**Kick-off: robot vacuum cleaner for bare floors**

An online household brand wants a simple cordless robot vacuum cleaner for small flats: switch it on, let it wander, empty it. It has no map and no app. We plan 100,000 a year. Robots that get stuck or arrive broken come back with one-star reviews.

What it must do:

- Drive under furniture with 100 mm of clear height, and between chair legs 400 mm apart.
- Move at 0.2 m/s or more on tile, laminate and wood, and free itself from walls and corners.
- Sweep corners at least 15 mm beyond its own body.
- Hold 50 g of dust. Owners turn the robot over to clear hair, and dust must not spill then.
- Open, empty and close by hand, without tools, with no force above 20 N.
- Weigh under 1 kg.
- Run for one hour per charge. The listing and the transport papers are drawn up for a 3.7 V battery and 5 W.
- Charge from the brand's 5 V, 0.5 A adapter with its 3.5 x 1.35 mm barrel plug. A wrong adapter must not damage it.
- Carry the brand's loop-backed wiping cloth, 130 x 90 mm with an 8 mm pile.
- Keep a child's finger off the running fan, even with the dust container out (IEC 60335-2-2).
- Survive 0.8 m drops in its carton, and work straight from the box.

The maker moulds plastics and assembles small appliances by hand. Its toolroom accepts at most one slide, or one pair of splits, in a mould. The line wants the drive tried on the bench before it goes into the robot, and the whole chassis tried before the case is closed.

**Design reasoning**

## What 1 kg asks of the drive

I put the body on three supports: driven wheels 102 mm ahead of the centre and two idlers 56 mm behind it. With the mass near the centre, the driven wheels carry 56/158 of 1 kg, about 3.5 N.

Rolling at 3 % resistance takes 0.3 N. On 33 mm wheels that is 0.005 N m, before brushes and cloth add their drag. The harder case is a wall. The robot must change direction without knowing that it has hit anything.

| Choice | Option | At the brief's limits | Result |
|---|---|---|---|
| Steering | Two wheel motors and a bumper | Two gear trains, plus a moving ring and switches round a 300 mm body that gets dropped | Rejected |
| | One motor in a free-turning turret | One train, no sensor | Chosen |
| Drive reduction | Worm, about 40 % efficient | 0.0026 N m stalled x 56 x 0.4 = 0.058 N m | Too weak on grippy floors |
| | Three spur stages, about 70 % | 0.0026 x 56 x 0.7 = 0.10 N m | Chosen |
| Emptying | Drawer through the side | Needs a hole of about 66 x 65 mm in the wall that takes the drops | Rejected |
| | Bin lifts out of the top | No such hole in the outer wall | Chosen |

## Getting off a wall without sensing it

A vertical spindle runs through the turret's axis. A 1:1 bevel pair turns the axle, so the turret feels the same torque as the wheels.

The tyres' middles are 24.2 mm from the swivel axis. Their grip resists turning with 0.6 x 3.5 N x 24.2 mm = 0.05 N m. The forward push uses up part of that grip, so one tyre already slips at 0.6 x 3.5 N / (1/16.5 + 1/24.2) = 20.6 N mm. Plain rolling at 0.005 N m stays well below that, and the turret holds its course. The rated 0.02 N m has almost no margin: straight running with the cloth has to be tested, and the wheels set wider apart if the robot wanders. Against a wall the torque climbs and the turret swings until the wheels find a way out. At a friction of 1.0 one tyre slips at 0.034 N m. If the wheels are jammed and both tyres must scrub, the turret needs 0.085 N m of the 0.10 available, which is a thin margin.

A 130-size motor at 7,250 rpm through (46/12)³ = 56:1 gives 129 rpm, or 0.22 m/s. At peak torque:

- The last spur mesh carries 100 N mm / 11.5 mm = 8.7 N, about 20 MPa at the tooth root.
- The 2.5 mm ends of the spindle see 16 x 100 / (π x 2.5³) = 33 MPa in torsion.

The turret's neck turns in an 11 mm long bush with 0.1 mm of play. A greased washer takes the weight and a collar holds the turret when the robot is lifted. Tyres and idlers all stand out 8 mm, which keeps the swivel axis plumb.

The motor stands still above the gears, so no wire twists. The stack sets the height: 27.5 mm well, 22 mm gearbox, 25 mm motor and 3 mm tags make 77.5 mm, under a ceiling at 80.5 mm.

## Reaching dirt, lifting it, keeping it

Two side brushes turn opposite ways and throw dust inward. Each has a motor, a 24:1 worm stage and a 12:30 spur stage, so 121 rpm. The worm's losses matter less here: 0.012 N m remains. The tufts slope down 15°, and the floor bends their tips up by about 3 mm.

A silicone scraper behind the suction slot ends 0.2 mm above the floor. A 52 mm impeller at 9,500 rpm has a tip speed of 25.9 m/s, good for roughly 0.5 x 1.2 x 25.9² = 400 Pa. I estimate 2.7 l/s. The bin's duct narrows to about 400 mm², which gives 6.7 m/s.

The duct opens forward, 27 mm up and under a hood, so falling dust has no straight way back. The bin's rear wall leans 6° and meets the fan's foam ring only in the last 14 mm of its way down. The ring is therefore rubbed only over that short stretch. Three bars guard the fan inlet, with gaps of 5.3 mm between them and about 5.5 mm beside them.

The scroll's outlet, 14 x 17.5 mm, would let a finger in as well. Two bars cross it, with gaps of 5.2 mm at most. They are moulded on the scroll along its draw, and slots in the fan plate hold their tips. They take 30 of the outlet's 245 mm², so the air leaves at 12.6 m/s instead of 11. That costs about 0.6 x (12.6² - 11²) = 23 Pa.

## Power, board and leads

The estimated running current is 0.2 A for the drive, 0.4 A for the brushes and 0.75 A for the fan. That is 1.35 A, or 5 W at 3.7 V. A 1,500 mAh cell would give 1.1 h when new, but only 0.8 x 1.5 x 3.7 / 5 = 0.9 h when worn to 80 %. One protected 2,000 mAh 18650 cell is of the same size, weighs about 45 g and gives 2.0 / 1.35 = 1.5 h. At 0.5 A it takes at least 2.0 / 0.5 = 4 h to charge. It lies in a cradle with end stops, under a screwed and padded clamp.

One board carries the charger, with a diode and a 6.3 V cut-off against wrong adapters. It also reads the touch button through a coil spring, and stops the robot after 3 s of excess motor current. It slows the fan whenever the running motors would together draw more than 5 W. Seven plugged leads reach the four motors, cell, rocker switch and charging socket. Four of them run through combs on the base. None goes to the shell, so the shell lifts away freely.

## Pieces at 100,000 a year

At this volume nearly every shaped piece is moulded, with walls mostly of 1.3 to 2 mm and draft on deep faces.

| Pieces | Material | Process and what it asks |
|---|---|---|
| Base, shell, top cover, hatch | ABS | Moulded along z; one slide each for the shell's vents and the hatch's barbs |
| Bin, lid, filter frame | ABS | Moulded; one slide for the bin's outlet |
| Fan plate, scroll, impeller; gear case, turret cap, wheel hubs, cell clamp | ABS | Moulded |
| Turret housing and collar, gear cover, cluster gears, bevel wheel, worms, brush gears | Acetal | Moulded; splits for the worm's thread and the brush gear's groove |
| Spindle gear, bevel pinion, motor pinion, worm wheels, brush cases and covers | PA6 | Moulded; unlike plastics meet at every mesh but the one between the two cluster gears |
| Idlers, brush hubs | PP | Moulded; tuft holes drilled |
| Tyres; touch lens | TPE; PC | Moulded |
| Axle, spindle | Stainless steel 304 | Headed from wire; the knurls under pressed parts aren't in the model yet |
| Scraper; filter cloth; gasket and cell pad; hook strips | Silicone; felt; foam; fabric | Die-cut |
| Board; touch spring | FR4; spring steel | Etched and soldered; coiled and tinned |

Bought parts are three 130 motors, one 370 motor, cell, switch, charging socket, lead connectors, pins, washer, tufts and screws.

## Assembly and service

1. Build turret, gears and motor into one drive module and try it on the bench. Drop it onto the well and drive three screws.
2. Build both brush drives on the base. Screw in the assembled fan.
3. Fit switch, socket, idlers, cell and board. Plug in the leads, set in the bin and try the open chassis.
4. Lay the hatch in the shell and screw on the top cover from below. Lower the shell and drive ten screws from underneath.
5. Add scraper, hook strips and brushes.

Brushes pull off by hand at about 13 N. Changing the cell means removing the ten case screws, then the clamp's two.

## Against the brief

- **Volume and tooling:** met for tooling. No mould needs more than one slide or one pair of splits. Moulding cycles and assembly times for 100,000 a year have yet to be worked out.
- **Bench and chassis trials:** met, steps 1 and 3.
- **100 mm height:** met, 90 mm.
- **400 mm gap:** met. The body is 300 mm, and the bristle tips lie within a 345 mm circle.
- **0.2 m/s:** met by calculation at rated torque and 3.7 V, 0.22 m/s. Missed on a nearly empty cell: at the 3.1 V cut-off the motor makes 9,000 x 3.1 / 3.7 - 1,750 = 5,790 rpm, or 0.18 m/s. That calls for a faster motor or a higher cut-off. Cloth drag is to be tested.
- **Escape:** to be tested. On very grippy floors the robot may creep along a wall; if it does, it needs a stronger drive motor.
- **Corner reach of 15 mm:** met diagonally ahead, 22 mm. Along a side wall the tips stop about 4 mm short of it.
- **50 g of dust:** to be tested. About 90 cm³ lies below the duct's sill, enough for dust of 50 / 90 = 0.56 g/cm³ or more, such as sand. Light crumbs and fluff fill it sooner; if they block the duct, the sill must rise.
- **No spill when turned over:** to be tested.
- **20 N by hand:** to be tested. Estimates are 14 N to seat the bin, 12 N for its lid and 9 N for the hatch before friction.
- **Under 1 kg:** to be weighed. The estimate is 800 g, and a tally of the pieces comes nearer 900 g.
- **3.7 V and 5 W:** met by calculation on bare floor. With every motor at rated torque it would be 5.7 W, so the controller then slows the fan to hold 5 W. That leaves the fan 1.35 - 3 x 0.26 = 0.57 A instead of 0.75 A, and the suction left has to be tested.
- **One hour:** to be tested. It is 1.5 h on bare floor, and as long with every motor at rated torque, since the power is held to 5 W. A cell worn to 80 % still gives 0.8 x 2.0 x 3.7 / 5 = 1.2 h.
- **Charger:** met for the plug. Wrong adapters are to be tested.
- **Cloth:** met for size. It matches the corner marks to within 2 mm. The strips leave 6.5 mm, so the 8 mm pile is pressed by 1.5 mm.
- **Finger safety:** to be tested with the standard's probes. With the bin out, a finger may reach round to the scroll's outlet, where the two bars leave gaps of 5.2 mm at most.
- **0.8 m drops, and working straight from the box:** to be tested. The robot is packed fully assembled, brushes included.

Two more weaknesses remain. Nothing senses a stair edge, so stairs must be barred, or the robot may fall on someone. Infrared sensors round the base's edge must stop the drive motor in time; their places and current have to be worked out. The slot stands 8 mm above the floor, so coarse grit may stay behind. Pick-up has to be tested, and the slot's mouth lowered if it falls short.

## Before it roams near stairs

The floor sensors aren't yet in the model that follows, and they hold up its release.

design.py (build123d, millimetres) builds the pieces and their assembly, and ends with product, the parts list, where each made piece names the folder of its shop programs. Its other words: bodies: what moves as one, the first standing still; joins: how the copies of a body hold; joints: a tree, each at 0 in the pose drawn; after: joints that move first; holds_by: the pair that keeps a setting, or hand, or load; lifted: off the floor for this move; flexible: thin and springy; stops: copies that meet at the end of a range; couples: gears, screws, belts and cables; followers: pushed along until they touch; cables: drawn only; order: each copy with the way it comes from, and how far; show: about six seconds of the product at work; comes_out: pulls right out; pushed: stays until it is moved on; limbs: a latch, tab or flap that bends as part of its piece; yearly: how many are made in a year; spec: the ratings, loads, sizes and flows of such a product; drives: what moves each axis; tools: tool points with their payload. Part 1 of 3:

FILE: design.py
"""Sizes are those of the robot on its wheels: x ahead, y to its left, z up from the underside of the base."""

import math

from build123d import *


# Moulding
WALL = 1.5
DRAFT = 1
FINE_DRAFT = 0.6  # ribs, bosses and bores
LEAST_DRAFT = 0.5  # long spring arms
RIB_T = 1.2
LEAD_IN = 0.3
ROOT_R = 0.6  # inside corners
TIGHT = 0.04  # press fits, on the diameter
RUNNING = 0.2  # moulded bearings, on the diameter
CLOSE = 0.1  # the greased bearings of the turret, on the diameter
EDGE_BREAK = 0.5  # mouths of the wells and holes in the underside

# Body
BODY_R = 150
BODY_H = 82  # 90 over the wheels
RIM_T = 2
NOTCH_W, NOTCH_Y, NOTCH_T = 8.6, 145, 1.7
PORT_ANGLE, PORT_W = -105, 9.2
PORT_Z = 10  # underside of the charging socket

# Base plate
BASE_R, BASE_T, LIP_H = 147.4, 1.7, 5
CASE_SCREWS = [(x, side * y) for x, y in ((123, 53), (79, 115), (-26.5, 78), (-72.5, 111.5), (-117, 56.5)) for side in (1, -1)]
TUBE_D, TUBE_SEAT, TUBE_TOP = 7, 18, 19.8
SLOT_X, SLOT_L, SLOT_W = 8.5, 66, 17.4
FUNNEL_W, FUNNEL_H = 1.8, 2.6  # leads the bin's collar into the slot
SCRAPER_X, SCRAPER_L, SCRAPER_T, SCRAPER_DROP = -6.5, 78, 1.2, 7.8
SLIT_W, SLIT_DEPTH = 1, 3
STRIP_XS, STRIP_L, STRIP_W, STRIP_T = (-48.5, -87.5), 120, 18, 1.5
MARK_XS, MARK_Y, MARK_LEG, MARK_W, MARK_DEPTH = (-108.5, -19), 66, 10, 1.4, 0.5
DIMPLE_XS, DIMPLE_D = (-107, 145), 3.6
ROCKER_Y, ROCKER_RECESS, ROCKER_DEPTH, ROCKER_SLOPE = -110, (30, 22), 5.5, 28
BASE_RIBS = [(-90, 0, RIB_T, 220), (56, 0, RIB_T, 124), (-82, 44, 108, RIB_T), (-82, -44, 108, RIB_T)]  # x, y, length, width
BASE_RIB_H = 2.8
COMB_XS, COMB_L, COMB_H = (-55, -22), 1.8, 12  # each lead is wedged into a slot of its own
BIN_GUIDE_Y, BIN_GUIDE_L, BIN_GUIDE_H, BIN_GUIDE_RAMP = 25, 6, 23, (3.5, 10)

# Floor: the tyres and the idlers stand out alike, so that the turret's axis is plumb
FLOOR_Z = -8

# Idlers
IDLER_X, IDLER_Y = -56, 90.5
IDLER_D, IDLER_W, IDLER_RIBS, IDLER_RIB_H, IDLER_LAND, IDLER_CROWN = 31, 14, 32, 0.6, 0.55, 0.35
POCKET_L, POCKET_W, POCKET_H = 35.5, 16.5, 25.5
IDLER_PIN_D, IDLER_PIN_L = 3, 26
PIN_SLOT_W, PIN_SLOT_L = 4.5, 27
PIN_THROAT, PIN_FINGER_T, PIN_FINGER_W, PIN_FINGER_SLIT = 2.6, 0.9, 2, 1  # free-standing fingers keep the pin in its saddles

# Turret. Its neck turns in the gear case's bush, with the weight on a greased washer; lifted, it hangs on the collar.
TURRET_X, TURRET_ANGLE = 102, -14
WELL_D, WELL_H = 78, 27.5
TURRET_D, TURRET_FLATS = 40, 33
CAP_H, CAP_SCREW_X, CAP_SEAT, CAP_BORE = 11.5, 14, 2.1, 5.2
HOUSING_H, THRUST_BOSS_D, THRUST_BOSS_H = 12.5, 7, 0.5
NECK_D, BUSH_D, BUSH_L, SPINDLE_LAND = 8, 12, 11, 8  # the spindle's lower bearing lies right behind its pinion
WASHER = (8.4, 16, 1)  # bore, outside, thickness
COLLAR_D, COLLAR_BORE, COLLAR_H, COLLAR_GRIP, NECK_BEAD_D, END_PLAY = 12, 6.5, 3, 2, 6.9, 0.3
WHEEL_D, WHEEL_W, WHEEL_Y, TYRE_RIBS, TYRE_RIB_H = 33, 12, 18.2, 80, 0.35
WHEEL_RIM_D, WHEEL_GRIP, HUB_D = 28, 5.5, 6
RIDGE_H, RIDGE_W, TYRE_STRETCH = 0.9, 3, 1  # the rim's ridge lies in a groove of the tyre
SHAFT_D, SEAT_D, SHOULDER_D, AXLE_L = 2.5, 3, 4, 56  # each gear is pressed home against a shoulder
THRUST_GAP, FLOAT_GAP = 0.2, 0.1  # end play of axle and spindle: behind each bevel gear, and at the other end

# Gears, 20 degree involute, greased
MODULE, SHIFT, BACKLASH, FACE = 0.5, 0.3, 0.12, 3  # shift and backlash in modules
PINION_TEETH, WHEEL_TEETH, PINION_FACE = 12, 46, 4
BEVEL_MODULE, BEVEL_TEETH = 1, 16  # a mitre pair: the turret gets as much torque as the wheels
BEVEL_NOSE, BEVEL_TOE, BEVEL_HEEL, BEVEL_BACK = 4.5, 6, 9, 9.9  # from the apex
WORM_WHEEL_TEETH, BRUSH_GEAR_TEETH = 24, 30
WORM_D, WORM_BACK, WORM_AHEAD, WORM_BACKLASH = 5, 6.3, 4.7, 0.15
GEAR_PIN_D, GEAR_PIN_HOLE, GEAR_BOSS_D, PIN_FLOOR = 2, 1.97, 4.4, 1

# Drive module, heights from its underside, which is the roof of the well
ROOF_D, ROOF_RIM_H = 80, 5.5
MOUNT_R, MOUNT_ANGLES, MOUNT_LEG_D, MOUNT_LEG, MOUNT_BORE = 46, (55, 180, -55), 9.4, 15, 6.6
GEARBOX_R, GEARBOX_H, GEARBOX_PILOT_H = 14.5, 20.5, 9
GEARBOX_EARS = [(18.7, 20), (-18.7, 20), (0, -18.7)]
SPINDLE_BOSS_H, SPINDLE_HUB_H = 2.2, 0.5
GEAR_STEP = FACE + 0.5  # from one wheel up to the next
DRIVE_PIN_L, MOTOR_PINION_L, MOTOR_PINION_GAP = 20, 8, 2
SOCKET_H, HOOK_W, HOOK_BARB, HOOK_WINDOW = 9, 6, 0.8, 2.6
HOOK_ROOM, PIN_ROOM = 0.3, 0.6  # over the motor's end cap, and over the ends of the ISO 2338 pins
HORN_GAP, HORN_PLAY = 15.2, 0.3  # two horns of the socket bear the top cover before it meets the motor's tags

# Ears and bosses of both kinds of gearbox
EAR_D, EAR_T, EAR_SOCKET, SPIGOT_D, SPIGOT_H = 7.6, 3, 1, 4.4, 0.8
BOSS_D, PILOT_D, CLEAR_D, BOSS_CORE_D = 4.6, 1.8, 2.4, 2.6  # for 2.2 tapping screws; a tall boss is cored from behind
BIG_BOSS_D, BIG_PILOT_D, BIG_CLEAR_D = 5.6, 2.4, 3.2  # for 2.9 tapping screws

# Side brushes
BRUSH_X, BRUSH_Y, BRUSH_ANGLES = 73.5, 91.5, (-43, -58)
RECESS_D, RECESS_H, RECESS_DRAFT = 47, 7.5, 6
BRUSH_HUB_D, BRUSH_HUB_LOW, BRUSH_HUB_TOP, BRUSH_HUB_DRAFT = 28, -3.5, 6.5, 7
HUB_DIMPLE_D, HUB_DIMPLE_H, HUB_HOLE_D = 10, 1.3, 3
TUFTS, TUFT_D, TUFT_L, TUFT_NECK, TUFT_FAN, TUFT_DEPTH, BRISTLE_D = 4, 3.2, 48, 7.5, 8.5, 3.2, 0.5
TUFT_HOLE_D, TUFT_ROOT, TUFT_Z, TUFT_SLOPE = 3.1, 8, 1.2, 15  # the holes are drilled sloping down, so that the floor bends the tips up by 3
TUFT_HOLE_L, DRILL_POINT = 8, 118
POST_W, POST_END, CLICK_Z, CLICK, CLICK_W, CLICK_ROOT = 5, -0.7, 5.2, 0.25, 3.1, 0.5  # two fingers of the hub click into the post

# Brush gearbox, about the brush's axis and from its underside
BRUSH_BOX_Z, BRUSH_BOX_ANGLE, BRUSH_BOX_HALF = 9.6, -42, 9.1
BRUSH_BOX_EARS = [(14, -1), (-30, -3.2), (-30, -34.8)]
BRUSH_MOTOR_X, CHAMBER_R, CHAMBER_W, CHAMBER_L = -8.6, 8.9, 14.2, 23.2
JOURNAL_D, JOURNAL_BOSS_D, STEM_D, STEM_JOURNAL_D, STEM_H, STEM_CORE_D = 7.4, 11, 6, 4.4, 11.3, 2.4
BRUSH_BOSS_H, BRUSH_PIN_L = 3.3, 14

# Dust bin
BIN_X, BIN_L, BIN_W, BIN_R, BIN_FLOOR, BIN_TOP, BIN_T, BIN_DRAFT = 12, 66, 100, 8, 5.5, 70, 1.3, 0.75
BIN_LEAN, BIN_KNEE, RUNNER_Y, BIN_PLAY = 6, 65, 33, 0.2  # the rear wall leans, and meets the gasket only in the last 14 of its way down
DUCT_W, DUCT_FUNNEL, DUCT_SILL, DUCT_TOP, OUTLET_D = 8, 20, 27, 36, 30  # the duct narrows to 400 mm2 and opens forward under a hood
LID_LIP_H, GRIP_L = 4.5, 44
LEDGE, LEDGE_H, CATCH_W, CATCH_ARM_W, CATCH_ARM_T, CATCH_RAMP = 1, 17, 8, 24, 1.4, 55  # the lid pulls off with about 12 N; the bay keeps its hooks shut
FILTER_W, FILTER_H, FILTER_T, FILTER_RIM, FILTER_FOOT, FILTER_PLAY, RAIL_TOP = 76, 56, 1.5, 2, 2.6, 0.1, 56
FILTER_CELL, FILTER_BAR, FILTER_TAB = (20, 24.5), 2.5, (24, 4.6, 10)  # the tab's width, height and reach
DETENT_W, DETENT_T, DETENT_BARB, DETENT_BARB_W, DETENT_RAMP = 12, 1, 0.8, 4, 50  # clicks under the outlet's rim; about 5 N
CLOTH_W, CLOTH_H, CLOTH_T = 69, 56, 1
GASKET_D, GASKET_BORE, GASKET_T, GASKET_SQUEEZE = 46, 30, 4, 1.5

# Fan, about its axis and from the motor's face
FAN_X, FAN_Z, FAN_PLATE_T, FAN_DEPTH = -41.2, 37, 1.6, 17.2
SCROLL_RS, SCROLL_OFFSET, MOUTH_X, MOUTH_Y, INLET_D = (29.5, 33.5), 2, -33, 18, 26
GUARD_BARS, GUARD_PITCH, GUARD_H = 3, 6.8, 2.6  # across the inlet: no finger reaches the impeller
MOUTH_BARS, MOUTH_PITCH, MOUTH_BAR_X, MOUTH_BAR_L = 2, 6.1, -29, 4  # nor through the outlet
SEAT_LIP_H, SEAT_GROOVE = 1.8, (33.6, 42.6)  # the gasket lies within a lip, on a cored seat
IMPELLER_D, IMPELLER_BORE, IMPELLER_Z, IMPELLER_T, BLADES, BLADE_H, BLADE_ROOT_R, BLADE_SWEEP = 52, 1.97, 4.5, 1.4, 9, 9, 10.5, 42
FOOT_X, FOOT_Y, FOOT_W, FOOT_L, FOOT_T, FOOT_SCREW = 24, -29, 12, 13, 2, 8
CRADLE_X, CRADLE_W, STAY_X, STAY_W = -66, 40, -58, 12
BACKSTOP_Z, BACKSTOP_RAMP = 65, (3, 7)  # two ribs of the deck back the top of the fan against the gasket's push

# Shell above its rim
SEAM_Z, DECK_Z, SPIGOT_R, LEDGE_R = 71, 77, 146.3, 137
BRIDGE_XS, TONGUE_W, SPOKE_W, LOBE_D = (-44, 60), 104, 36, 17
SPRUE_X, SPRUE_D = -41, 5.5
POST_D, POST_PILOT_H, POST_CORE_D = 6.4, 10, 5
BAY_PLAY, BAY_W, BAY_T, BAY_Z, BAY_NOTCH_W, BAY_NOTCH_Z, BAY_LEAD_IN, BAY_RIB_X = 0.4, 106, 1.2, 52, 50, 62.5, 0.9, 17
VENTS, VENT_PITCH, VENT_W, VENT_H, VENT_Z = 11, 6, 2.6, 26, 38

# Cell, a protected 18650 pack, clamped in a cradle of the base
CELL_X, CELL_Y, CELL_Z, CELL_D, CELL_L = -6, 104.5, 12.5, 18.6, 70
CELL_ROOM, SADDLE_PITCH = (19.5, 71.5), 44  # takes the largest such pack, 19 x 71
PAD, PAD_SQUEEZE = (12, 24, 4), 1.2
CLAMP_PITCH, CLAMP_W, CLAMP_LEG, CLAMP_LEG_D = 28, 26, 10.5, 8

# Top cover, screwed to the deck from inside, hatch and touch button
COVER_EDGE, COVER_BOSS_Z = 6, 74.3
COVER_SCREWS = [(134, 0), (-134, 0), (35, 129), (35, -129), (-37, 69), (-37, -69)]
HATCH_XS, HATCH_W, HATCH_R, HATCH_GAP = (-33, 55), 116, 12, 0.3
FINGER_L, FINGER_W, FINGER_R, FINGER_Z = 20, 30, 8, 67  # the well ahead of the hatch's edge
HINGE_X, HINGE_Z, PIVOT_D, PIVOT_L, HINGE_GAP, HATCH_SWING = -30.5, 78.75, 3.3, 5, 1.7, 97
TAIL_L, TAIL_T, TAIL_Y, TAIL_Z, TAIL_END, TAIL_PLAY = 21, 2.2, 56, 71.5, 34, 0.7  # side beams of the hatch, and its stop
KEEPER_X, KEEPER_FLARE = 50.7, 2.5
LATCH_Y, LATCH_W, LATCH_T, LATCH_Z, LATCH_BARB, LATCH_BEND = 24, 11, 1.2, 66, 1.1, 5  # two latches; the hatch lifts with about 9 N
LENS_D, LENS_FLANGE_D, LENS_FLANGE_T = 30, 37, 1.2
SPRING_D, SPRING_WIRE, SPRING_FREE = 10, 0.6, 25

# Board, on two pillars of the base and on the horns of the fan motor's cradle
BOARD_X, BOARD_Z, BOARD_L, BOARD_W, BOARD_T, BOARD_R = STRIP_XS[1], 57, 50, 76, 1.6, 2
BOARD_HOLES, BOARD_HOLE_D = [(0, 20), (0, -20)], 2.5
PILLAR_D, PILLAR_CORE_D, PILLAR_PILOT_H = 6, 4.6, 6.5  # cored from below, under the rear hook strip

# Leads, with JST plugs
JST = {"PH": (2, (1.9, 4.5, 6), 0.75, 8, 1.2), "XH": (2.5, (2.4, 5.75, 7), 1, 9.8, 1.6)}  # pitch, body (that much longer than its poles), hole, mated height, core
PLUGS = {"Lead": ("PH", ("red", "black")), "Power": ("XH", ("red", "black")), "Cell": ("XH", ("red", "black", "white")), "Charger": ("PH", ("red", None, "black"))}
SOCKET_Y = 32
SOCKETS = {  # plug, x on the board, side
    "fan": ("Power", -18, 1), "cell": ("Cell", -6, 1), "left brush": ("Lead", 8, 1), "drive": ("Lead", 18, 1),
    "charge": ("Charger", -17, -1), "rocker": ("Power", -3, -1), "right brush": ("Lead", 14, -1),
}
LANES = {"left brush": 64, "drive": 61, "rocker": -64, "right brush": -61}  # y along the base, the two cores one over the other
WIRE_BEND, WIRE_Z, WIRE_TOP, WIRE_DROP_Y, CELL_LEAD_Y = 5, 7, 73.6, 42.5, 63
BRUSH_WIRE_XS = {1: (15, 17.5), -1: (14, 28)}  # where the cores rise to the left and the right brush motor

# Bought units: 130 and 370 motors (diameter, flats, length, end cap, tags, shaft, shaft length, boss, boss height), rocker, socket
MOTOR_D, MOTOR_FLATS, MOTOR_L, _, MOTOR_TAG, MOTOR_SHAFT, MOTOR_SHAFT_L, MOTOR_BOSS, _ = MOTOR_130 = (20.1, 15.1, 25, 5, 3, 2, 9, 6.1, 1.6)
FAN_MOTOR_D, _, FAN_MOTOR_L, _, FAN_MOTOR_TAG, _, FAN_SHAFT_L, FAN_BOSS, _ = MOTOR_370 = (24.4, None, 30.8, 2.5, 3, 2, 12, 6.4, 1.6)
TAG_SPREAD, FAN_SCREW_X, FAN_SCREW_D = 0.33, 8.5, 3
SWITCH_RIM, SWITCH_CUT, SWITCH_DEPTH, SWITCH_TILT, SWITCH_TAG_L, SWITCH_TAGS = (21, 15, 2), (19.2, 13), 12.5, 10, 7.5, (0, 7)
JACK_W, JACK_R, JACK_NOSE, JACK_FLANGE, JACK_L, JACK_TAG_L, JACK_TAG_Y = 8.6, 149.6, 2, (12, 1.2), 12, 4, 2.5


def tan(degrees):
    return math.tan(math.radians(degrees))


def polar(r, degrees, x=0, y=0):
    return x + r * math.cos(math.radians(degrees)), y + r * math.sin(math.radians(degrees))


# Sizes that follow from those above
AXLE_Z, IDLER_Z = FLOOR_Z + WHEEL_D / 2, FLOOR_Z + IDLER_D / 2
GEARBOX_Z = WELL_H
BUSH_Z = AXLE_Z + HOUSING_H + WASHER[2]
COLLAR_Z = BUSH_Z + BUSH_L + END_PLAY
BEARING_Y = TURRET_FLATS / 2 - 3.5  # inner end of the axle's bearings
BEVEL_R = BEVEL_MODULE * BEVEL_TEETH / 2
SPINDLE_SHOULDERS = HOUSING_H - WALL - THRUST_BOSS_H - THRUST_GAP, COLLAR_Z + COLLAR_H + FLOAT_GAP - AXLE_Z  # above the axle
SPINDLE_STEPS = [(SHAFT_D, BEVEL_NOSE, SPINDLE_SHOULDERS[0]), (SHOULDER_D, *SPINDLE_SHOULDERS), (SHAFT_D, SPINDLE_SHOULDERS[1], GEARBOX_Z + GEARBOX_H + WALL - AXLE_Z)]  # diameter, from, to
AXLE_STEPS = [(SHAFT_D, -AXLE_L / 2, FLOAT_GAP - BEARING_Y), (SHOULDER_D, FLOAT_GAP - BEARING_Y, BEVEL_NOSE), (SEAT_D, BEVEL_NOSE, BEARING_Y - 0.5), (SHAFT_D, BEARING_Y - 0.5, AXLE_L / 2)]
SPUR_CENTRES = MODULE * (PINION_TEETH + WHEEL_TEETH) / 2
DRIVE_MOTOR_Y = 3 * SPUR_CENTRES
SPINDLE_GEAR_Z = AXLE_Z + SPINDLE_SHOULDERS[1] + SPINDLE_HUB_H - GEARBOX_Z
CLUSTERS = [(k * SPUR_CENTRES, SPINDLE_GEAR_Z + k * GEAR_STEP) for k in (1, 2)]  # y, underside of the wheel
MOUNTS = [polar(MOUNT_R, angle) for angle in MOUNT_ANGLES]
WORM_WHEEL_Y = -MODULE * (PINION_TEETH + BRUSH_GEAR_TEETH) / 2
WORM_Y = WORM_WHEEL_Y - (MODULE * WORM_WHEEL_TEETH + WORM_D) / 2
BRUSH_GEAR_Z = BRUSH_BOSS_H + 0.5
SCROLL_SCREWS = [polar(SCROLL_RS[1] + 2.7, a, y=SCROLL_OFFSET) for a in (50, -25)] + [polar(SCROLL_RS[0] + 2.7, 190, y=-SCROLL_OFFSET)]
SEAM_R = BODY_R - SEAM_Z * tan(DRAFT)
COVER_Z = BODY_H - WALL
CLAMP_Z = CELL_Z + CELL_D / 2 + PAD[2] - PAD_SQUEEZE
OUTLET_X = (BIN_TOP - BIN_KNEE) * tan(BIN_DRAFT) + (BIN_KNEE - FAN_Z) * tan(BIN_LEAN) - BIN_L / 2  # the bin's rear face on the fan's axis, from the bin's middle
FILTER_X = OUTLET_X + BIN_T + FILTER_PLAY + FILTER_FOOT + FILTER_H / 2 * (tan(BIN_LEAN) + tan(FINE_DRAFT))  # the frame's front face there
GASKET_SEAT = Location((0, 0, BIN_X + OUTLET_X - GASKET_T + GASKET_SQUEEZE - FAN_X), (-BIN_LEAN, 0, 0))  # in the fan
TUFT_HOLE = Location((TUFT_ROOT, 0, TUFT_Z), (0, 90 + TUFT_SLOPE, 0))
SPRING_L = COVER_Z - BOARD_Z - BOARD_T
BRUSH_BOXES = [Location((BRUSH_X, side * BRUSH_Y, BRUSH_BOX_Z), BRUSH_BOX_ANGLE) for side in (1, -1)]
ON_END, HANGING = (Align.CENTER, Align.CENTER, Align.MIN), (Align.CENTER, Align.CENTER, Align.MAX)
CUT = Mode.SUBTRACT


# Features. Each narrows by its draft from z0 toward z1.
def peg(d, z0, z1, draft=FINE_DRAFT, mode=Mode.ADD):
    """A round boss or hole."""
    with Locations(Location((0, 0, z0), (0 if z1 > z0 else 180, 0, 0))):
        if draft:
            Cone(d / 2, d / 2 - abs(z1 - z0) * tan(draft), abs(z1 - z0), align=ON_END, mode=mode)
        else:
            Cylinder(d / 2, abs(z1 - z0), align=ON_END, mode=mode)


def bore(d, z0, z1, draft=0):
    """A hole with a lead-in at z0."""
    peg(d, z0, z1, draft, CUT)
    peg(d + 2 * LEAD_IN, z0, z0 + math.copysign(2 * LEAD_IN, z1 - z0), 45, CUT)


def seat(d, z0, z1, grip):
    """A wider, drafted way in from z0, and a straight seat over the last of it."""
    start = z1 - math.copysign(grip, z1 - z0)
    peg(d + 2 * LEAD_IN, start, z0, -DRAFT, CUT)
    bore(d, start, z1)


def prism(outline, z0, z1, draft=DRAFT, mode=Mode.ADD):
    """A sketch, extruded."""
    solid = extrude(outline, abs(z1 - z0), dir=(0, 0, 1), taper=draft, mode=Mode.PRIVATE)
    add((solid if z1 > z0 else solid.mirror(Plane.XY)).moved(Pos(0, 0, z0)), mode=mode)


def block(length, width, z0, z1, r=0, draft=DRAFT, mode=Mode.ADD, at=(0, 0)):
    """A rectangular pad or pocket with corners of radius r; an obround if r is half its width."""
    with BuildSketch() as outline:
        with Locations(at):
            if 2 * r >= min(length, width):
                SlotOverall(max(length, width), min(length, width), rotation=0 if length > width else 90)
            elif r:
                RectangleRounded(length, width, r)
            else:
                Rectangle(length, width)
    prism(outline.sketch, z0, z1, draft, mode)


def turned(profile, mode=Mode.ADD):
    """A profile of (r, z), revolved about z."""
    with BuildSketch(Plane.XZ) as section:
        Polygon(*profile, align=None)
    add(revolve(section.sketch, Axis.Z, mode=Mode.PRIVATE), mode=mode)


def across(profile, width, mode=Mode.ADD):
    """A profile of (x, z), extruded evenly along y."""
    with BuildSketch(Plane.XZ) as section:
        Polygon(*profile, align=None)
    add(extrude(section.sketch, width / 2, both=True, mode=Mode.PRIVATE), mode=mode)


def edges_at(builder, z):
    return builder.edges().filter_by(Plane.XY).filter_by_position(Axis.Z, z - 0.01, z + 0.01)


def screw_boss(z0, z1, d=BOSS_D, pilot=PILOT_D):
    """A boss for a tapping screw, cored down to the wall that it stands on."""
    peg(d, z1, z0 - math.copysign(0.5, z1 - z0), -FINE_DRAFT)
    bore(pilot, z1, z0, FINE_DRAFT)


def stepped(steps):
    """The profile of a shaft of (diameter, from, to), with a lead-in at each end."""
    corners = [(d / 2, z) for d, z0, z1 in steps for z in (z0, z1)]
    (r0, z0), (r1, z1) = corners[0], corners[-1]
    return [(0, z0), (r0 - LEAD_IN, z0), (r0, z0 + LEAD_IN), *corners[1:-1], (r1, z1 - LEAD_IN), (r1 - LEAD_IN, z1), (0, z1)]


def case_ears(ears, z):
    """Ears under the joint face at z: each sits over a boss of the base and takes a spigot of the cover."""
    with Locations(*ears):
        peg(EAR_D, z, z - EAR_T)
        peg(BOSS_D + RUNNING + 0.1, z - EAR_T, z - EAR_T + EAR_SOCKET, 3, CUT)
        peg(SPIGOT_D + 0.1, z, z - SPIGOT_H - 0.1, 3, CUT)
        peg(CLEAR_D, z, z - EAR_T, 0, CUT)


def cover_ears(ears, z):
    with Locations(*ears):
        peg(EAR_D, z, z + WALL)
        peg(SPIGOT_D, z, z - SPIGOT_H, 3)
        peg(CLEAR_D, z - SPIGOT_H, z + WALL, 0, CUT)


def gear_outline(teeth, shift=0, module=MODULE, cone=0, first=0):
    """Involute teeth, the first at that angle. With a pitch cone: a bevel gear's section through its pitch circle."""
    pressure, cone = math.radians(20), math.radians(cone)
    pitch = module * teeth / 2 / math.cos(cone)
    base, root, tip = pitch * math.cos(pressure), pitch - (1.25 - shift) * module, pitch + (1 + shift) * module
    half = module * (math.pi / 2 + 2 * shift * math.tan(pressure) - BACKLASH) / 2 / pitch + math.tan(pressure) - pressure

    def point(tooth, side, r):
        roll = math.acos(min(1, base / r))
        angle = math.degrees(half - math.tan(roll) + roll) / math.cos(cone)
        if cone:
            r = module * teeth / 2 / math.tan(cone) * math.tan(cone + math.atan((r - pitch) * math.tan(cone) / pitch))
        return polar(r, first + 360 * tooth / teeth + side * angle)

    start = base if base > root + 0.1 else root
    edges = []
    for k in range(teeth):
        for side in (-1, 1):
            edges.append(Edge.make_three_point_arc(*[point(k, side, r) for r in (start, (start + tip) / 2, tip)]))
            if start > root:
                edges.append(Edge.make_line(point(k, side, root), point(k, side, start)))
        edges += [Edge.make_line(point(k, -1, tip), point(k, 1, tip)), Edge.make_line(point(k, 1, root), point(k + 1, -1, root))]
    face = Face(Wire(edges))
    return face if face.normal_at().Z > 0 else -face


def mitre_gear(bore_d, hub_end):
    """A straight bevel gear of 45 degrees, its apex at the origin. Its nose butts on a shoulder, or its hub does."""
    section, outside = gear_outline(BEVEL_TEETH, 0, BEVEL_MODULE, 45), 2 * BEVEL_R + 1.4 * BEVEL_MODULE
    loft([section.scale(z / BEVEL_R, about=(0, 0, 0)).moved(Pos(0, 0, z)) for z in (BEVEL_TOE, BEVEL_HEEL + 0.1)], ruled=True)
    peg(outside, 0, BEVEL_BACK, 0, Mode.INTERSECT)
    peg(outside, BEVEL_HEEL, BEVEL_BACK, 0)
    peg(HUB_D, BEVEL_BACK, hub_end)
    peg(HUB_D, BEVEL_TOE, BEVEL_NOSE)
    bore(bore_d - TIGHT, BEVEL_NOSE, hub_end)
    peg(bore_d - TIGHT + 2 * LEAD_IN, hub_end, hub_end - 2 * LEAD_IN, 45, CUT)


def ribbed(d, ribs, depth, land):
    """A tread's outline: ribs with a land of that part of their pitch."""
    with BuildSketch() as outline:
        Polygon(*[polar(r, 360 * (k + f) / ribs) for k in range(ribs) for r, f in ((d / 2, 0), (d / 2, land), (d / 2 - depth, (1 + land) / 2))], align=None)
    return outline.sketch


def flatted(d, flats, r=0):
    with BuildSketch() as outline:
        Circle(d / 2)
        if flats:
            Rectangle(d + 1, flats, mode=Mode.INTERSECT)
        if r:
            fillet(outline.vertices().filter_by(lambda corner: abs(corner.Y) > 1), r)
    return outline.sketch


# Body
def pin_throat():
    """The inner face of a finger that keeps an idler's pin in, from the underside up to the throat."""
    return [(PIN_SLOT_W / 2, 0), (PIN_SLOT_W / 2 - 0.05, BASE_T), (PIN_THROAT / 2, IDLER_Z - 1.3), (PIN_THROAT / 2, IDLER_Z - 0.8)]


def idler_pocket(mode=Mode.ADD):
    block(POCKET_L + 2 * WALL, POCKET_W + 2 * WALL, BASE_T, POCKET_H + WALL, 2, mode=mode)


def idler_seats():
    """The pin bears in saddles of the pocket's walls. Outside each wall it snaps between two fingers, and a rib stops its end."""
    mouth, root, throat, lip = pin_throat()
    seat_r, tip = IDLER_PIN_D / 2 + 0.02, IDLER_Z - 0.2
    across([mouth, root, (seat_r, IDLER_Z), (-seat_r, IDLER_Z), (-root[0], root[1]), (-mouth[0], 0)], PIN_SLOT_L, CUT)
    with Locations(Location((0, 0, IDLER_Z), (90, 0, 0))):
        Cylinder(seat_r, PIN_SLOT_L, mode=CUT)
    finger = [root, throat, lip, (seat_r + 0.1, tip), (throat[0] + PIN_FINGER_T - 0.05, tip), (throat[0] + PIN_FINGER_T, throat[1]), (root[0] + PIN_FINGER_T, BASE_T)]
    for side in (1, -1):
        with Locations((0, side * (PIN_SLOT_L / 2 - PIN_FINGER_SLIT - PIN_FINGER_W / 2))), PolarLocations(0, 2):
            across(finger, PIN_FINGER_W)
        block(PIN_SLOT_W, RIB_T, BASE_T, IDLER_Z + seat_r, draft=FINE_DRAFT, at=(0, side * (PIN_SLOT_L + RIB_T) / 2))


def make_base_plate():
    idlers, brushes = [(IDLER_X, side * IDLER_Y) for side in (1, -1)], [(BRUSH_X, side * BRUSH_Y) for side in (1, -1)]
    guide_gap = BIN_PLAY - (BIN_TOP - BASE_T) * tan(BIN_DRAFT)
    bin_guides = [Location((BIN_X + BIN_L / 2 + guide_gap, side * BIN_GUIDE_Y)) for side in (1, -1)] + [Location((BIN_X, side * (BIN_W / 2 + guide_gap + 0.1)), side * 90) for side in (1, -1)]
    with BuildPart() as base:
        turned([(0, 0), (BASE_R, 0), (BASE_R - 0.1, LIP_H), (BASE_R - 1.3, LIP_H), (BASE_R - 1.4, BASE_T), (0, BASE_T)])
        for x, y, length, width in BASE_RIBS:
            block(length, width, BASE_T, BASE_T + BASE_RIB_H, at=(x, y))
        # Walls round the wells, pockets and recesses of the underside
        with Locations((TURRET_X, 0)):
            peg(WELL_D + 2 * WALL, BASE_T, WELL_H, DRAFT)
        with Locations(*brushes):
            peg(RECESS_D + 2 * WALL, BASE_T, RECESS_H + WALL, RECESS_DRAFT)
        with Locations(*idlers):
            idler_pocket()
        with Locations(*CASE_SCREWS):
            peg(TUBE_D + 2.8, BASE_T, TUBE_TOP, DRAFT)
        block(ROCKER_RECESS[0] + 1.8, ROCKER_RECESS[1] + 1.8, BASE_T, ROCKER_DEPTH + WALL, 0, ROCKER_SLOPE, at=(0, ROCKER_Y))
        # The bin stands on the slot's funnel, on the scraper's rib and on a third rib; four ramps lead its foot there
        block(SLOT_W + 2 * (FUNNEL_W + 0.8), SLOT_L + 2 * (FUNNEL_W + 0.8), BASE_T, BIN_FLOOR, SLOT_W, at=(SLOT_X, 0))
        block(SLIT_W + 2.4, SCRAPER_L + 3, BASE_T, BIN_FLOOR, at=(SCRAPER_X, 0))
        block(RIB_T, SCRAPER_L, BASE_T, BIN_FLOOR, draft=FINE_DRAFT, at=(BIN_X + BIN_L / 3, 0))
        with Locations(*bin_guides):
            block(BIN_GUIDE_L, WALL, BASE_T, BIN_GUIDE_H, draft=FINE_DRAFT, at=(BIN_GUIDE_L / 2, 0))
            across([(0, BIN_GUIDE_H - BIN_GUIDE_RAMP[1]), (BIN_GUIDE_RAMP[0], BIN_GUIDE_H), (0, BIN_GUIDE_H)], 2 * WALL, CUT)
        # The underside
        with Locations((TURRET_X, 0)):
            peg(WELL_D, 0, WELL_H, DRAFT, CUT)
            peg(WELL_D + 2 * EDGE_BREAK, 0, 2 * EDGE_BREAK, 45, CUT)
        with Locations(*brushes):
            peg(RECESS_D, 0, RECESS_H, RECESS_DRAFT, CUT)
            bore(JOURNAL_BOSS_D + RUNNING, RECESS_H + WALL, RECESS_H)
        with Locations(*idlers):
            block(POCKET_L, POCKET_W, 0, POCKET_H, 0.6, mode=CUT)
            idler_seats()
        with Locations(*CASE_SCREWS):
            peg(TUBE_D, 0, TUBE_SEAT, DRAFT, CUT)
            peg(TUBE_D + 2 * EDGE_BREAK, 0, 2 * EDGE_BREAK, 45, CUT)
            peg(BIG_CLEAR_D, TUBE_SEAT, TUBE_TOP, 0, CUT)
        block(*ROCKER_RECESS, 0, ROCKER_DEPTH, 0, ROCKER_SLOPE, CUT, (0, ROCKER_Y))
        block(*SWITCH_CUT, ROCKER_DEPTH, ROCKER_DEPTH + WALL, 0, 0, CUT, (0, ROCKER_Y))
        with Locations((SLOT_X, 0)):
            block(SLOT_W + 0.2, SLOT_L + 0.2, BIN_FLOOR, 0, SLOT_W, mode=CUT)
            block(SLOT_W + 2 * FUNNEL_W, SLOT_L + 2 * FUNNEL_W, BIN_FLOOR, BIN_FLOOR - FUNNEL_H - 0.5, SLOT_W, math.degrees(math.atan(FUNNEL_W / FUNNEL_H)), CUT)
            block(SLOT_W + 2 * EDGE_BREAK, SLOT_L + 2 * EDGE_BREAK, 0, 2 * EDGE_BREAK, SLOT_W, 45, CUT)
        block(SLIT_W, SCRAPER_L, 0, SLIT_DEPTH, 0, 0, CUT, (SCRAPER_X, 0))
        with Locations(Rot(0, 0, 90), Rot(0, 0, -90)):
            block(20, NOTCH_W + 2 * NOTCH_T + 0.5, LIP_H, 0, mode=CUT, at=(NOTCH_Y - NOTCH_T - 0.4 + 10, 0))
        with BuildSketch() as marks:  # the corners of the mop cloth
            for x, inward in zip(MARK_XS, (1, -1)):
                for side in (1, -1):
                    with Locations((x + inward * MARK_LEG / 2, side * (MARK_Y - MARK_W / 2))):
                        Rectangle(MARK_LEG, MARK_W)
                    with Locations((x + inward * MARK_W / 2, side * (MARK_Y - MARK_LEG / 2))):
                        Rectangle(MARK_W, MARK_LEG)
        extrude(amount=MARK_DEPTH, mode=CUT)
        with Locations(*[(x, 0) for x in DIMPLE_XS]):
            peg(DIMPLE_D, 0, 0.5, 45, CUT)
        # Bosses for the drive module, tied to the well, for the brush gearboxes and for the fan
        with Locations(*[Location((TURRET_X, 0), angle) for angle in MOUNT_ANGLES]):
            block(MOUNT_R - WELL_D / 2 - 2, RIB_T, BASE_T, GEARBOX_Z - MOUNT_LEG - 0.5, draft=FINE_DRAFT, at=((MOUNT_R + WELL_D / 2) / 2 - 0.7, 0))
            with Locations((MOUNT_R, 0)):
                screw_boss(BASE_T, GEARBOX_Z - MOUNT_LEG + EAR_SOCKET, BIG_BOSS_D, BIG_PILOT_D)
        for ear in BRUSH_BOX_EARS:
            with Locations(*[tuple((box * Pos(ear)).position)[:2] for box in BRUSH_BOXES]):
                screw_boss(RECESS_H + WALL if math.hypot(*ear) < RECESS_D / 2 else BASE_T, BRUSH_BOX_Z + BRUSH_BOX_HALF - EAR_T + EAR_SOCKET)
        with Locations(*[(FAN_X - FOOT_SCREW, side * FOOT_X) for side in (1, -1)]):
            screw_boss(BASE_T, FAN_Z + FOOT_Y)
        # The fan motor's cradle, whose horns bear the board's front edge, and the board's pillars
        block(2.2, CRADLE_W, BASE_T, BOARD_Z, draft=FINE_DRAFT, at=(CRADLE_X, 0))
        with Locations(Location((CRADLE_X, 0, FAN_Z), (0, 90, 0))):
            Cylinder(FAN_MOTOR_D / 2 + 0.03, 4, mode=CUT)
        block(6, FAN_MOTOR_D + 0.2 + 2 * (BOARD_Z - FAN_Z) * tan(3), BOARD_Z, FAN_Z, 0, 3, CUT, (CRADLE_X, 0))
        with Locations(*[(BOARD_X + x, y) for x, y in BOARD_HOLES]):
            peg(PILLAR_D, BOARD_Z, BASE_T - 0.5, -FINE_DRAFT)
            peg(PILLAR_CORE_D, 0, BOARD_Z - PILLAR_PILOT_H - WALL, FINE_DRAFT, CUT)
            bore(PILOT_D, BOARD_Z, BOARD_Z - PILLAR_PILOT_H, FINE_DRAFT)
        # The cell's cradle: two saddles, two end stops and the bosses of its clamp
        with Locations((CELL_X, CELL_Y)):
            with GridLocations(0, SADDLE_PITCH, 1, 2):
                block(CELL_ROOM[0] + 2 * 2, WALL, BASE_T, CELL_Z)
            with Locations(Location((0, 0, CELL_Z + (CELL_ROOM[0] - CELL_D) / 2), (90, 0, 0))):
                Cylinder(CELL_ROOM[0] / 2, CELL_L, mode=CUT)
            with GridLocations(0, CELL_ROOM[1] + WALL, 1, 2):
                block(PAD[0], WALL, BASE_T, CELL_Z + 2)
            with GridLocations(CLAMP_PITCH, 0, 2, 1):
                screw_boss(BASE_T, CLAMP_Z - CLAMP_LEG + EAR_SOCKET)
        # Combs for the leads
        for side in (1, -1):
            lanes = {name: y for name, y in LANES.items() if y * side > 0}
            with Locations(*[(x, 0) for x in COMB_XS]):
                block(COMB_L, max(lanes.values()) - min(lanes.values()) + 4.4, BASE_T, COMB_H, draft=FINE_DRAFT, at=(0, sum(lanes.values()) / 2))
                for name, y in lanes.items():
                    core = JST[PLUGS[SOCKETS[name][0]][0]][-1]
                    block(COMB_L + 2, core + 0.15, COMB_H, WIRE_Z - core - 0.1, 0, FINE_DRAFT, CUT, (0, y))
                    block(COMB_L + 2, core + 0.15 + 2 * LEAD_IN, COMB_H, COMB_H - 1, 0, 20, CUT, (0, y))
        # The tongue that fills the rim's gap, and the cradle of the charging socket
        with Locations(Rot(0, 0, PORT_ANGLE)):
            block(3, PORT_W - 0.4, 0, PORT_Z, at=(BODY_R - 1.7, 0))
            block(11, RIB_T, BASE_T, PORT_Z, draft=FINE_DRAFT, at=(BODY_R - 8, 0))
            for side in (1, -1):
                block(9, WALL, BASE_T, PORT_Z + JACK_W, draft=FINE_DRAFT, at=(JACK_R - JACK_NOSE - JACK_FLANGE[1] - 4.4, side * (JACK_W + WALL - 0.1) / 2))
    return base.part


def finger_well(grow, z0, z1, mode=Mode.ADD, draft=DRAFT, rear=BIN_X):
    """The outline of the well ahead of the hatch, open toward the rear."""
    front = HATCH_XS[1] + FINGER_L + grow
    with BuildSketch() as outline:
        with Locations(((front + rear) / 2, 0)):
            Rectangle(front - rear, FINGER_W + 2 * grow)
        fillet(outline.vertices().group_by(Axis.X)[-1], FINGER_R + grow)
    prism(outline.sketch, z0, z1, draft, mode)


def keeper_pockets(mode=Mode.ADD):
    """A latch slides down the pocket's front wall and catches under it."""
    with GridLocations(0, 2 * LATCH_Y, 1, 2):
        across([(KEEPER_X - 3.3, LATCH_Z + 0.1), (KEEPER_X, LATCH_Z + 0.1), (KEEPER_X + KEEPER_FLARE, DECK_Z), (KEEPER_X - 3.5, DECK_Z)], LATCH_W + 2, mode)


def make_shell():
    deck, inner_r = DECK_Z - WALL, SEAM_R - WALL
    bay, bay_front = (BIN_L + 2 * BAY_PLAY, BAY_W), BIN_X + BIN_L / 2 + BAY_PLAY
    sides = Rot(0, 0, 90), Rot(0, 0, -90)
    swing_r = math.hypot(TAIL_L, HINGE_Z - TAIL_Z)
    stop_x = polar(swing_r, math.degrees(math.atan2(TAIL_Z - HINGE_Z, -TAIL_L)) + HATCH_SWING, HINGE_X)[0] + TAIL_L * tan(DRAFT)
    with BuildPart() as room:
        turned([(0, 0), (BODY_R - RIM_T, 0), (inner_r, SEAM_Z - WALL), (SPIGOT_R - WALL, SEAM_Z - WALL), (SPIGOT_R - WALL - 0.1, deck), (0, deck)])
        with Locations(*sides):
            block(20, NOTCH_W + 2 * NOTCH_T + 2 * deck * tan(DRAFT), deck, 0, mode=CUT, at=(NOTCH_Y - NOTCH_T - deck * tan(DRAFT) + 10, 0))
    with BuildSketch() as windows:  # the deck is a ledge, a bridge, a spoke, and a tongue that is open over the board
        Circle(LEDGE_R)
        with Locations((sum(BRIDGE_XS) / 2, 0)):
            Rectangle(BRIDGE_XS[1] - BRIDGE_XS[0], 2 * BODY_R, mode=CUT)
        Rectangle(BODY_R, TONGUE_W, align=(Align.MAX, Align.CENTER), mode=CUT)
        Rectangle(BODY_R, SPOKE_W, align=(Align.MIN, Align.CENTER), mode=CUT)
        with Locations(*CASE_SCREWS):
            Circle(LOBE_D / 2, mode=CUT)
        with Locations((BOARD_X, 0)):
            RectangleRounded(BOARD_L, BOARD_W, 5)
    with BuildPart() as shell:
        turned([(0, 0), (BODY_R, 0), (SEAM_R, SEAM_Z), (SPIGOT_R, SEAM_Z), (SPIGOT_R - 0.1, DECK_Z - 0.6), (SPIGOT_R - 0.7, DECK_Z), (0, DECK_Z)])
        add(room.part, mode=CUT)
        prism(windows.sketch, deck, DECK_Z, 0, CUT)
        with Locations(*sides):  # the notches of the rim
            block(20, NOTCH_W + 2 * DECK_Z * tan(DRAFT), DECK_Z, 0, mode=CUT, at=(NOTCH_Y - DECK_Z * tan(DRAFT) + 10, 0))
        with Locations(Rot(0, 0, PORT_ANGLE)):
            block(10, PORT_W, 0, PORT_Z + JACK_W + 0.1, 0, FINE_DRAFT, CUT, (BODY_R, 0))
        with BuildSketch(Plane.YZ.offset(-BODY_R)):
            with Locations((0, VENT_Z)), GridLocations(VENT_PITCH, 0, VENTS, 1):
                SlotOverall(VENT_H, VENT_W, rotation=90)
        extrude(amount=9, mode=CUT)
        with Locations(*CASE_SCREWS):
            peg(POST_D, TUBE_TOP, deck, -FINE_DRAFT)
            peg(POST_CORE_D, DECK_Z, TUBE_TOP + POST_PILOT_H + WALL, FINE_DRAFT, CUT)
            bore(BIG_PILOT_D, TUBE_TOP, TUBE_TOP + POST_PILOT_H, FINE_DRAFT)
        with Locations(*COVER_SCREWS):  # cups that take the cover's bosses, and so clock it
            peg(EAR_D + 0.6, deck, COVER_BOSS_Z - WALL)
            peg(BOSS_D + 2, DECK_Z, COVER_BOSS_Z, 15, CUT)
            peg(CLEAR_D, COVER_BOSS_Z, COVER_BOSS_Z - WALL, 0, CUT)
        # Channels for the hatch's side beams, and wells whose front walls stop their tails
        for grow, mode in ((WALL, Mode.ADD), (0, CUT)):
            for front, floor in ((TAIL_END + 1, TAIL_Z - TAIL_PLAY), (stop_x, HINGE_Z - swing_r - TAIL_PLAY)):
                rear = HINGE_X - swing_r - 2 * TAIL_PLAY
                with Locations((0, TAIL_Y), (0, -TAIL_Y)):
                    block(front - rear + 2 * grow, TAIL_T + 2 * (TAIL_PLAY + grow), DECK_Z, floor - grow, mode=mode, at=((front + rear) / 2, 0))
        # Seats of the hatch's pivots, which the cover closes, and room for its heel
        with Locations(*[Location((HINGE_X, side * HATCH_W / 2), 90 - side * 90) for side in (1, -1)]):
            block(PIVOT_D + RUNNING + 2 * WALL, PIVOT_L + 1, DECK_Z, COVER_Z, at=(0, PIVOT_L / 2 + 1.2))
            block(PIVOT_D + RUNNING + 0.1, 2 * PIVOT_L + 0.5, COVER_Z, DECK_Z, mode=CUT)
            block(PIVOT_D + RUNNING + 1.1, 2 * PIVOT_L + 1.5, COVER_Z, COVER_Z - 1, 0, 30, CUT)
        block(7, HATCH_W + 1, deck, DECK_Z, 1, 0, CUT, (HINGE_X - 2.5, 0))
        with Locations((SPRUE_X, 0)):  # the stub of the sprue bears the cover behind the hatch
            peg(SPRUE_D, DECK_Z, COVER_Z, DRAFT)
        # Finger well and keepers, ahead of the bay
        finger_well(WALL, deck, FINGER_Z - WALL, rear=bay_front + 0.2)
        finger_well(WALL, DECK_Z, COVER_Z, rear=HATCH_XS[1] + 0.6)
        with GridLocations(0, 2 * LATCH_Y, 1, 2):
            across([(bay_front + 0.2, LATCH_Z + 0.1), (KEEPER_X + WALL, LATCH_Z + 0.1), (KEEPER_X + KEEPER_FLARE + WALL, deck + 0.5), (bay_front + 0.2, deck + 0.5)], LATCH_W + 2 + 2 * RIB_T)
        # Bay of the bin, open to the fan; its ribs centre the bin before the lid's hooks reach the deck
        with Locations((BIN_X, 0)):
            block(bay[0] + 2 * BAY_T, bay[1] + 2 * BAY_T, deck, BAY_Z, BIN_R + 2, BIN_DRAFT)
            block(*bay, DECK_Z, BAY_Z, BIN_R + 0.8, BIN_DRAFT, CUT)
            block(bay[0] + 2 * BAY_LEAD_IN, bay[1] + 2 * BAY_LEAD_IN, DECK_Z, DECK_Z - 2 * BAY_LEAD_IN, BIN_R + 0.8 + BAY_LEAD_IN, 35, CUT)
            block(10, BAY_NOTCH_W, BAY_Z, BAY_NOTCH_Z, mode=CUT, at=(-BIN_L / 2, 0))
            for side in (1, -1):
                face, middle, flare = BIN_W / 2 + BAY_PLAY, (BIN_W + BAY_W) / 4 + BAY_PLAY, (BIN_TOP - BAY_Z) * tan(BIN_DRAFT)
                with Locations(*[Location((x, 0), side * 90) for x in (BAY_RIB_X, -BAY_RIB_X)]):
                    block(2 * (middle - face + flare), RIB_T + 2 * flare, BAY_Z, BIN_TOP, draft=BIN_DRAFT, at=(middle, 0))
                    across([(face, BIN_TOP), (BAY_W / 2, BIN_TOP), (BAY_W / 2 + 0.2, deck)], RIB_T)
        finger_well(0, COVER_Z, FINGER_Z, CUT)
        keeper_pockets(CUT)
        block(1.7, STAY_W, deck, FAN_Z + FAN_MOTOR_D / 2 + 0.2, draft=FINE_DRAFT, at=(STAY_X, 0))  # keeps the fan motor in its cradle
        with GridLocations(0, STAY_W - RIB_T, 1, 2):  # backstops; their ramps stand the fan upright as the shell comes down
            block(FAN_X - STAY_X, RIB_T, deck, BACKSTOP_Z, draft=FINE_DRAFT, at=((FAN_X + STAY_X) / 2, 0))
            across([(FAN_X, BACKSTOP_Z + BACKSTOP_RAMP[1]), (FAN_X, BACKSTOP_Z), (FAN_X - BACKSTOP_RAMP[0], BACKSTOP_Z)], 2 * RIB_T, CUT)
    return shell.part


def hatch_outline(gap=0, heel=0):
    with BuildSketch() as outline:
        with Locations(((sum(HATCH_XS) + gap - heel) / 2, 0)):
            Rectangle(HATCH_XS[1] - HATCH_XS[0] + gap + heel, HATCH_W + 2 * gap)
        fillet(outline.vertices().group_by(Axis.X)[-1], HATCH_R + gap)
    return outline.sketch


def make_top_cover():
    skirt, inner_r = SEAM_Z + 0.1, SEAM_R - WALL
    with BuildPart() as cover:
        with BuildSketch(Plane.XZ) as section:
            lean = (BODY_H - skirt) * tan(DRAFT)
            Polygon((0, BODY_H), (0, COVER_Z), (inner_r - lean, COVER_Z), (inner_r, skirt), (SEAM_R, skirt), (SEAM_R - lean, BODY_H), align=None)
            for z, r in ((BODY_H, COVER_EDGE), (COVER_Z, COVER_EDGE - WALL)):
                fillet(section.vertices().sort_by_distance((inner_r, z, 0))[0], r)
        revolve(axis=Axis.Z)
        with Locations(*COVER_SCREWS):
            screw_boss(COVER_Z, COVER_BOSS_Z)
        prism(hatch_outline(HATCH_GAP, HINGE_GAP), COVER_Z, BODY_H, 0, CUT)
        finger_well(0, COVER_Z, BODY_H, CUT, 0)
        with Locations((BOARD_X, 0)):
            peg(LENS_D + 0.2, COVER_Z, BODY_H, 0, CUT)
        with Locations((TURRET_X, 0), (BRIDGE_XS[0] - 10, 0), *[(BIN_X, side * IDLER_Y) for side in (1, -1)]):  # ribs that rest on the deck
            block(RIB_T, 20, COVER_Z, DECK_Z, draft=FINE_DRAFT)
    return cover.part


def latch_barb():
    """It lets go over a ramp of 45 degrees."""
    root, tip = KEEPER_X - 0.7, KEEPER_X + LATCH_BARB
    return [(root, LATCH_Z + 0.7), (tip, LATCH_Z - LATCH_BARB), (tip, LATCH_Z - LATCH_BARB - 0.5), (root, LATCH_Z - 4)]


def make_hatch():
    rib_end, tail = HATCH_XS[1] - HATCH_R, HINGE_X - TAIL_L
    with BuildPart() as hatch:
        prism(hatch_outline(), COVER_Z, BODY_H, 0)
        chamfer(hatch.edges().group_by(Axis.Z)[-1].sort_by(Axis.X)[0], 1)
        for side in (1, -1):
            block(PIVOT_D, PIVOT_L, COVER_Z, HINGE_Z, draft=0, at=(HINGE_X, side * (HATCH_W - PIVOT_L) / 2))
            with Locations(Location((HINGE_X, side * HATCH_W / 2, HINGE_Z), (90, 0, 0))):
                Cylinder(PIVOT_D / 2, 2 * PIVOT_L)
            block(rib_end - HINGE_X, WALL, COVER_Z, DECK_Z, draft=FINE_DRAFT, at=((rib_end + HINGE_X) / 2, side * TAIL_Y))  # rests on the deck
            block(TAIL_END - tail, TAIL_T, COVER_Z, TAIL_Z, at=((TAIL_END + tail) / 2, side * TAIL_Y))
        for width, low in ((2 * TAIL_Y, DECK_Z), (BIN_W - 2 * BIN_R, BIN_TOP + 3)):  # cross beam
            block(WALL, width, COVER_Z, low, draft=FINE_DRAFT, at=(rib_end - WALL / 2, 0))
        with GridLocations(0, 2 * LATCH_Y, 1, 2):  # latches, each between two ribs that stiffen its root
            block(LATCH_T + 0.2, LATCH_W, COVER_Z, LATCH_Z - 4, draft=FINE_DRAFT, at=(KEEPER_X - 0.2 - LATCH_T / 2, 0))
            across(latch_barb(), LATCH_W - 1)
            with GridLocations(0, LATCH_W + 2 + RIB_T, 1, 2):
                block(KEEPER_X + 2 - rib_end, RIB_T, COVER_Z, DECK_Z, draft=FINE_DRAFT, at=((KEEPER_X + 1 + rib_end) / 2, 0))
    return hatch.part

def make_touch_lens():
    pilot = SPRING_D / 2 - SPRING_WIRE - 0.2
    with BuildPart() as lens:
        turned([(0, 0), (LENS_D / 2 - WALL, 0), (LENS_D / 2 - WALL + 0.1, -LENS_FLANGE_T), (LENS_FLANGE_D / 2, -LENS_FLANGE_T), (LENS_FLANGE_D / 2, 0),
                (LENS_D / 2, 0), (LENS_D / 2, WALL - 0.5), (LENS_D / 2 - LEAD_IN, WALL - 0.2), (0, WALL - 0.2)])
        turned([(pilot - 1.3, 0), (pilot - 1.2, -LENS_FLANGE_T), (pilot - 0.2, -LENS_FLANGE_T), (pilot, 0)])  # centres the spring
    return lens.part


def make_touch_spring():
    with BuildPart() as spring:
        peg(SPRING_D, 0, SPRING_L, 0)
        peg(SPRING_D - 2 * SPRING_WIRE, 0, SPRING_L, 0, CUT)
    return spring.part


def make_board():
    with BuildPart() as board:
        block(BOARD_L, BOARD_W, 0, BOARD_T, BOARD_R, 0)
        with Locations(*BOARD_HOLES):
            peg(BOARD_HOLE_D, 0, BOARD_T, 0, CUT)
        for plug, x, side in SOCKETS.values():
            series, poles = PLUGS[plug]
            pitch, _, hole, *_ = JST[series]
            with Locations((x, side * SOCKET_Y)), GridLocations(pitch, 0, len(poles), 1):
                peg(hole, 0, BOARD_T, 0, CUT)
    return board.part


def make_cell_clamp():
    """A bridge over the cell, from its underside; each leg sits over a boss of the base."""
    with BuildPart() as clamp:
        block(CLAMP_PITCH + CLAMP_LEG_D + 1, CLAMP_W, 0, WALL, 6)
        with GridLocations(CLAMP_PITCH, 0, 2, 1):
            peg(CLAMP_LEG_D, 0, -CLAMP_LEG)
            peg(CAP_BORE + 0.2, WALL, EAR_SOCKET + WALL - CLAMP_LEG, DRAFT, CUT)
            peg(BOSS_D + 0.5, -CLAMP_LEG, EAR_SOCKET - CLAMP_LEG, 10, CUT)
            peg(CLEAR_D, -CLAMP_LEG, 0, 0, CUT)
    return clamp.part


def make_cell_pad():
    with BuildPart() as pad:
        block(*PAD[:2], 0, PAD[2], 1, 0)
    return pad.part


def make_scraper():
    with BuildPart() as scraper:
        block(SCRAPER_L, SLIT_DEPTH + SCRAPER_DROP, 0, SCRAPER_T, 0.5, 0)
    return scraper.part


def make_hook_strip():
    with BuildPart() as strip:
        block(STRIP_W, STRIP_L, 0, STRIP_T, 0.5, 0)
    return strip.part


def make_idler():
    tread, nose = ribbed(IDLER_D, IDLER_RIBS, IDLER_RIB_H, IDLER_LAND), POCKET_W / 2 - 0.4
    with BuildPart() as idler:
        edge = tread.scale(1 - 2 * IDLER_CROWN / IDLER_D, about=(0, 0, 0))
        loft([edge.moved(Pos(0, 0, -IDLER_W / 2)), tread, edge.moved(Pos(0, 0, IDLER_W / 2))], ruled=True)
        for side in (1, -1):
            peg(IDLER_D - 5, side * IDLER_W / 2, side * 0.9, 2, CUT)
            peg(IDLER_PIN_D + 3.8, side * 0.9, side * nose, DRAFT)
            fillet(edges_at(idler, side * 0.9), ROOT_R)
            bore(IDLER_PIN_D + RUNNING + 2 * nose * tan(FINE_DRAFT), side * nose, 0, FINE_DRAFT)
    return idler.part


# Turret, about the point where axle and spindle cross
def turret_half(builder, high):
    """A cup from the axle's plane to that height, with half of each axle bearing."""
    way = math.copysign(1, high)
    prism(flatted(TURRET_D, TURRET_FLATS), 0, high)
    prism(flatted(TURRET_D - 2 * WALL, TURRET_FLATS - 2 * WALL, 2), 0, high - way * WALL, mode=CUT)
    fillet(edges_at(builder, high - way * WALL), ROOT_R)
    for side in (1, -1):
        block(SHAFT_D + 3, 2.6, high - way * 0.5, 0, draft=FINE_DRAFT, at=(0, side * (BEARING_Y + 1.2)))
    with Locations(Rot(90, 0, 0)):
        Cylinder((SHAFT_D + CLOSE) / 2, TURRET_D, mode=CUT)


def make_turret_housing():
    boss_end, thrust, shoulder = CAP_SEAT + WALL - CAP_H, HOUSING_H - WALL - THRUST_BOSS_H, COLLAR_Z - AXLE_Z
    with BuildPart() as housing:
        turret_half(housing, HOUSING_H)
        peg(THRUST_BOSS_D, HOUSING_H - WALL, thrust, 0)
        peg(NECK_D, HOUSING_H, shoulder)
        grip_r, bead_r, bead = COLLAR_BORE / 2 + TIGHT, NECK_BEAD_D / 2, shoulder + COLLAR_GRIP
        turned([(0, shoulder), (grip_r, shoulder), (grip_r, bead), (bead_r, bead + 0.1), (bead_r, bead + 0.4), (bead_r - 0.4, shoulder + COLLAR_H), (0, shoulder + COLLAR_H)])
        bore(SHOULDER_D + CLOSE, thrust, thrust + SPINDLE_LAND)
        peg(SHOULDER_D + CLOSE, thrust + SPINDLE_LAND, shoulder + COLLAR_H, -FINE_DRAFT, CUT)
        with GridLocations(2 * CAP_SCREW_X, 0, 2, 1):
            peg(BOSS_D, boss_end, HOUSING_H - WALL, -FINE_DRAFT)
            bore(PILOT_D, boss_end, boss_end + 9.5, FINE_DRAFT)
            peg(BOSS_CORE_D, HOUSING_H, boss_end + 10.7, FINE_DRAFT, CUT)
    return housing.part


def make_turret_cap():
    floor = CAP_SEAT - CAP_H
    with BuildPart() as cap:
        turret_half(cap, -CAP_H)
        chamfer(cap.edges().group_by(Axis.Z)[0], 0.6)
        with GridLocations(2 * CAP_SCREW_X, 0, 2, 1):
            peg(CAP_BORE + 2.4, WALL - CAP_H, floor + WALL + EAR_SOCKET)
            peg(CAP_BORE, -CAP_H, floor, DRAFT, CUT)
            peg(BOSS_D + 0.4, floor + WALL + EAR_SOCKET, floor + WALL, 6, CUT)  # takes the housing's boss
            peg(CLEAR_D, floor, floor + WALL, 0, CUT)
    return cap.part


def make_turret_collar():
    with BuildPart() as collar:
        peg(COLLAR_D, 0, COLLAR_H, DRAFT)
        bore(COLLAR_BORE, 0, COLLAR_H)
        peg(NECK_BEAD_D + RUNNING, COLLAR_H, COLLAR_GRIP, DRAFT, CUT)  # for the neck's bead
    return collar.part


def make_axle():
    with BuildPart() as axle:
        turned(stepped(AXLE_STEPS))
    return axle.part


def make_spindle():
    with BuildPart() as spindle:
        turned(stepped(SPINDLE_STEPS))
    return spindle.part


def ridge(r):
    """The ridge of a rim of radius r, or the tyre's groove for it."""
    middle = WHEEL_W / 2
    return [(r, middle - RIDGE_W / 2 - 0.3), (r + RIDGE_H, middle - RIDGE_W / 2), (r + RIDGE_H, middle + RIDGE_W / 2), (r, middle + RIDGE_W / 2 + 0.3)]
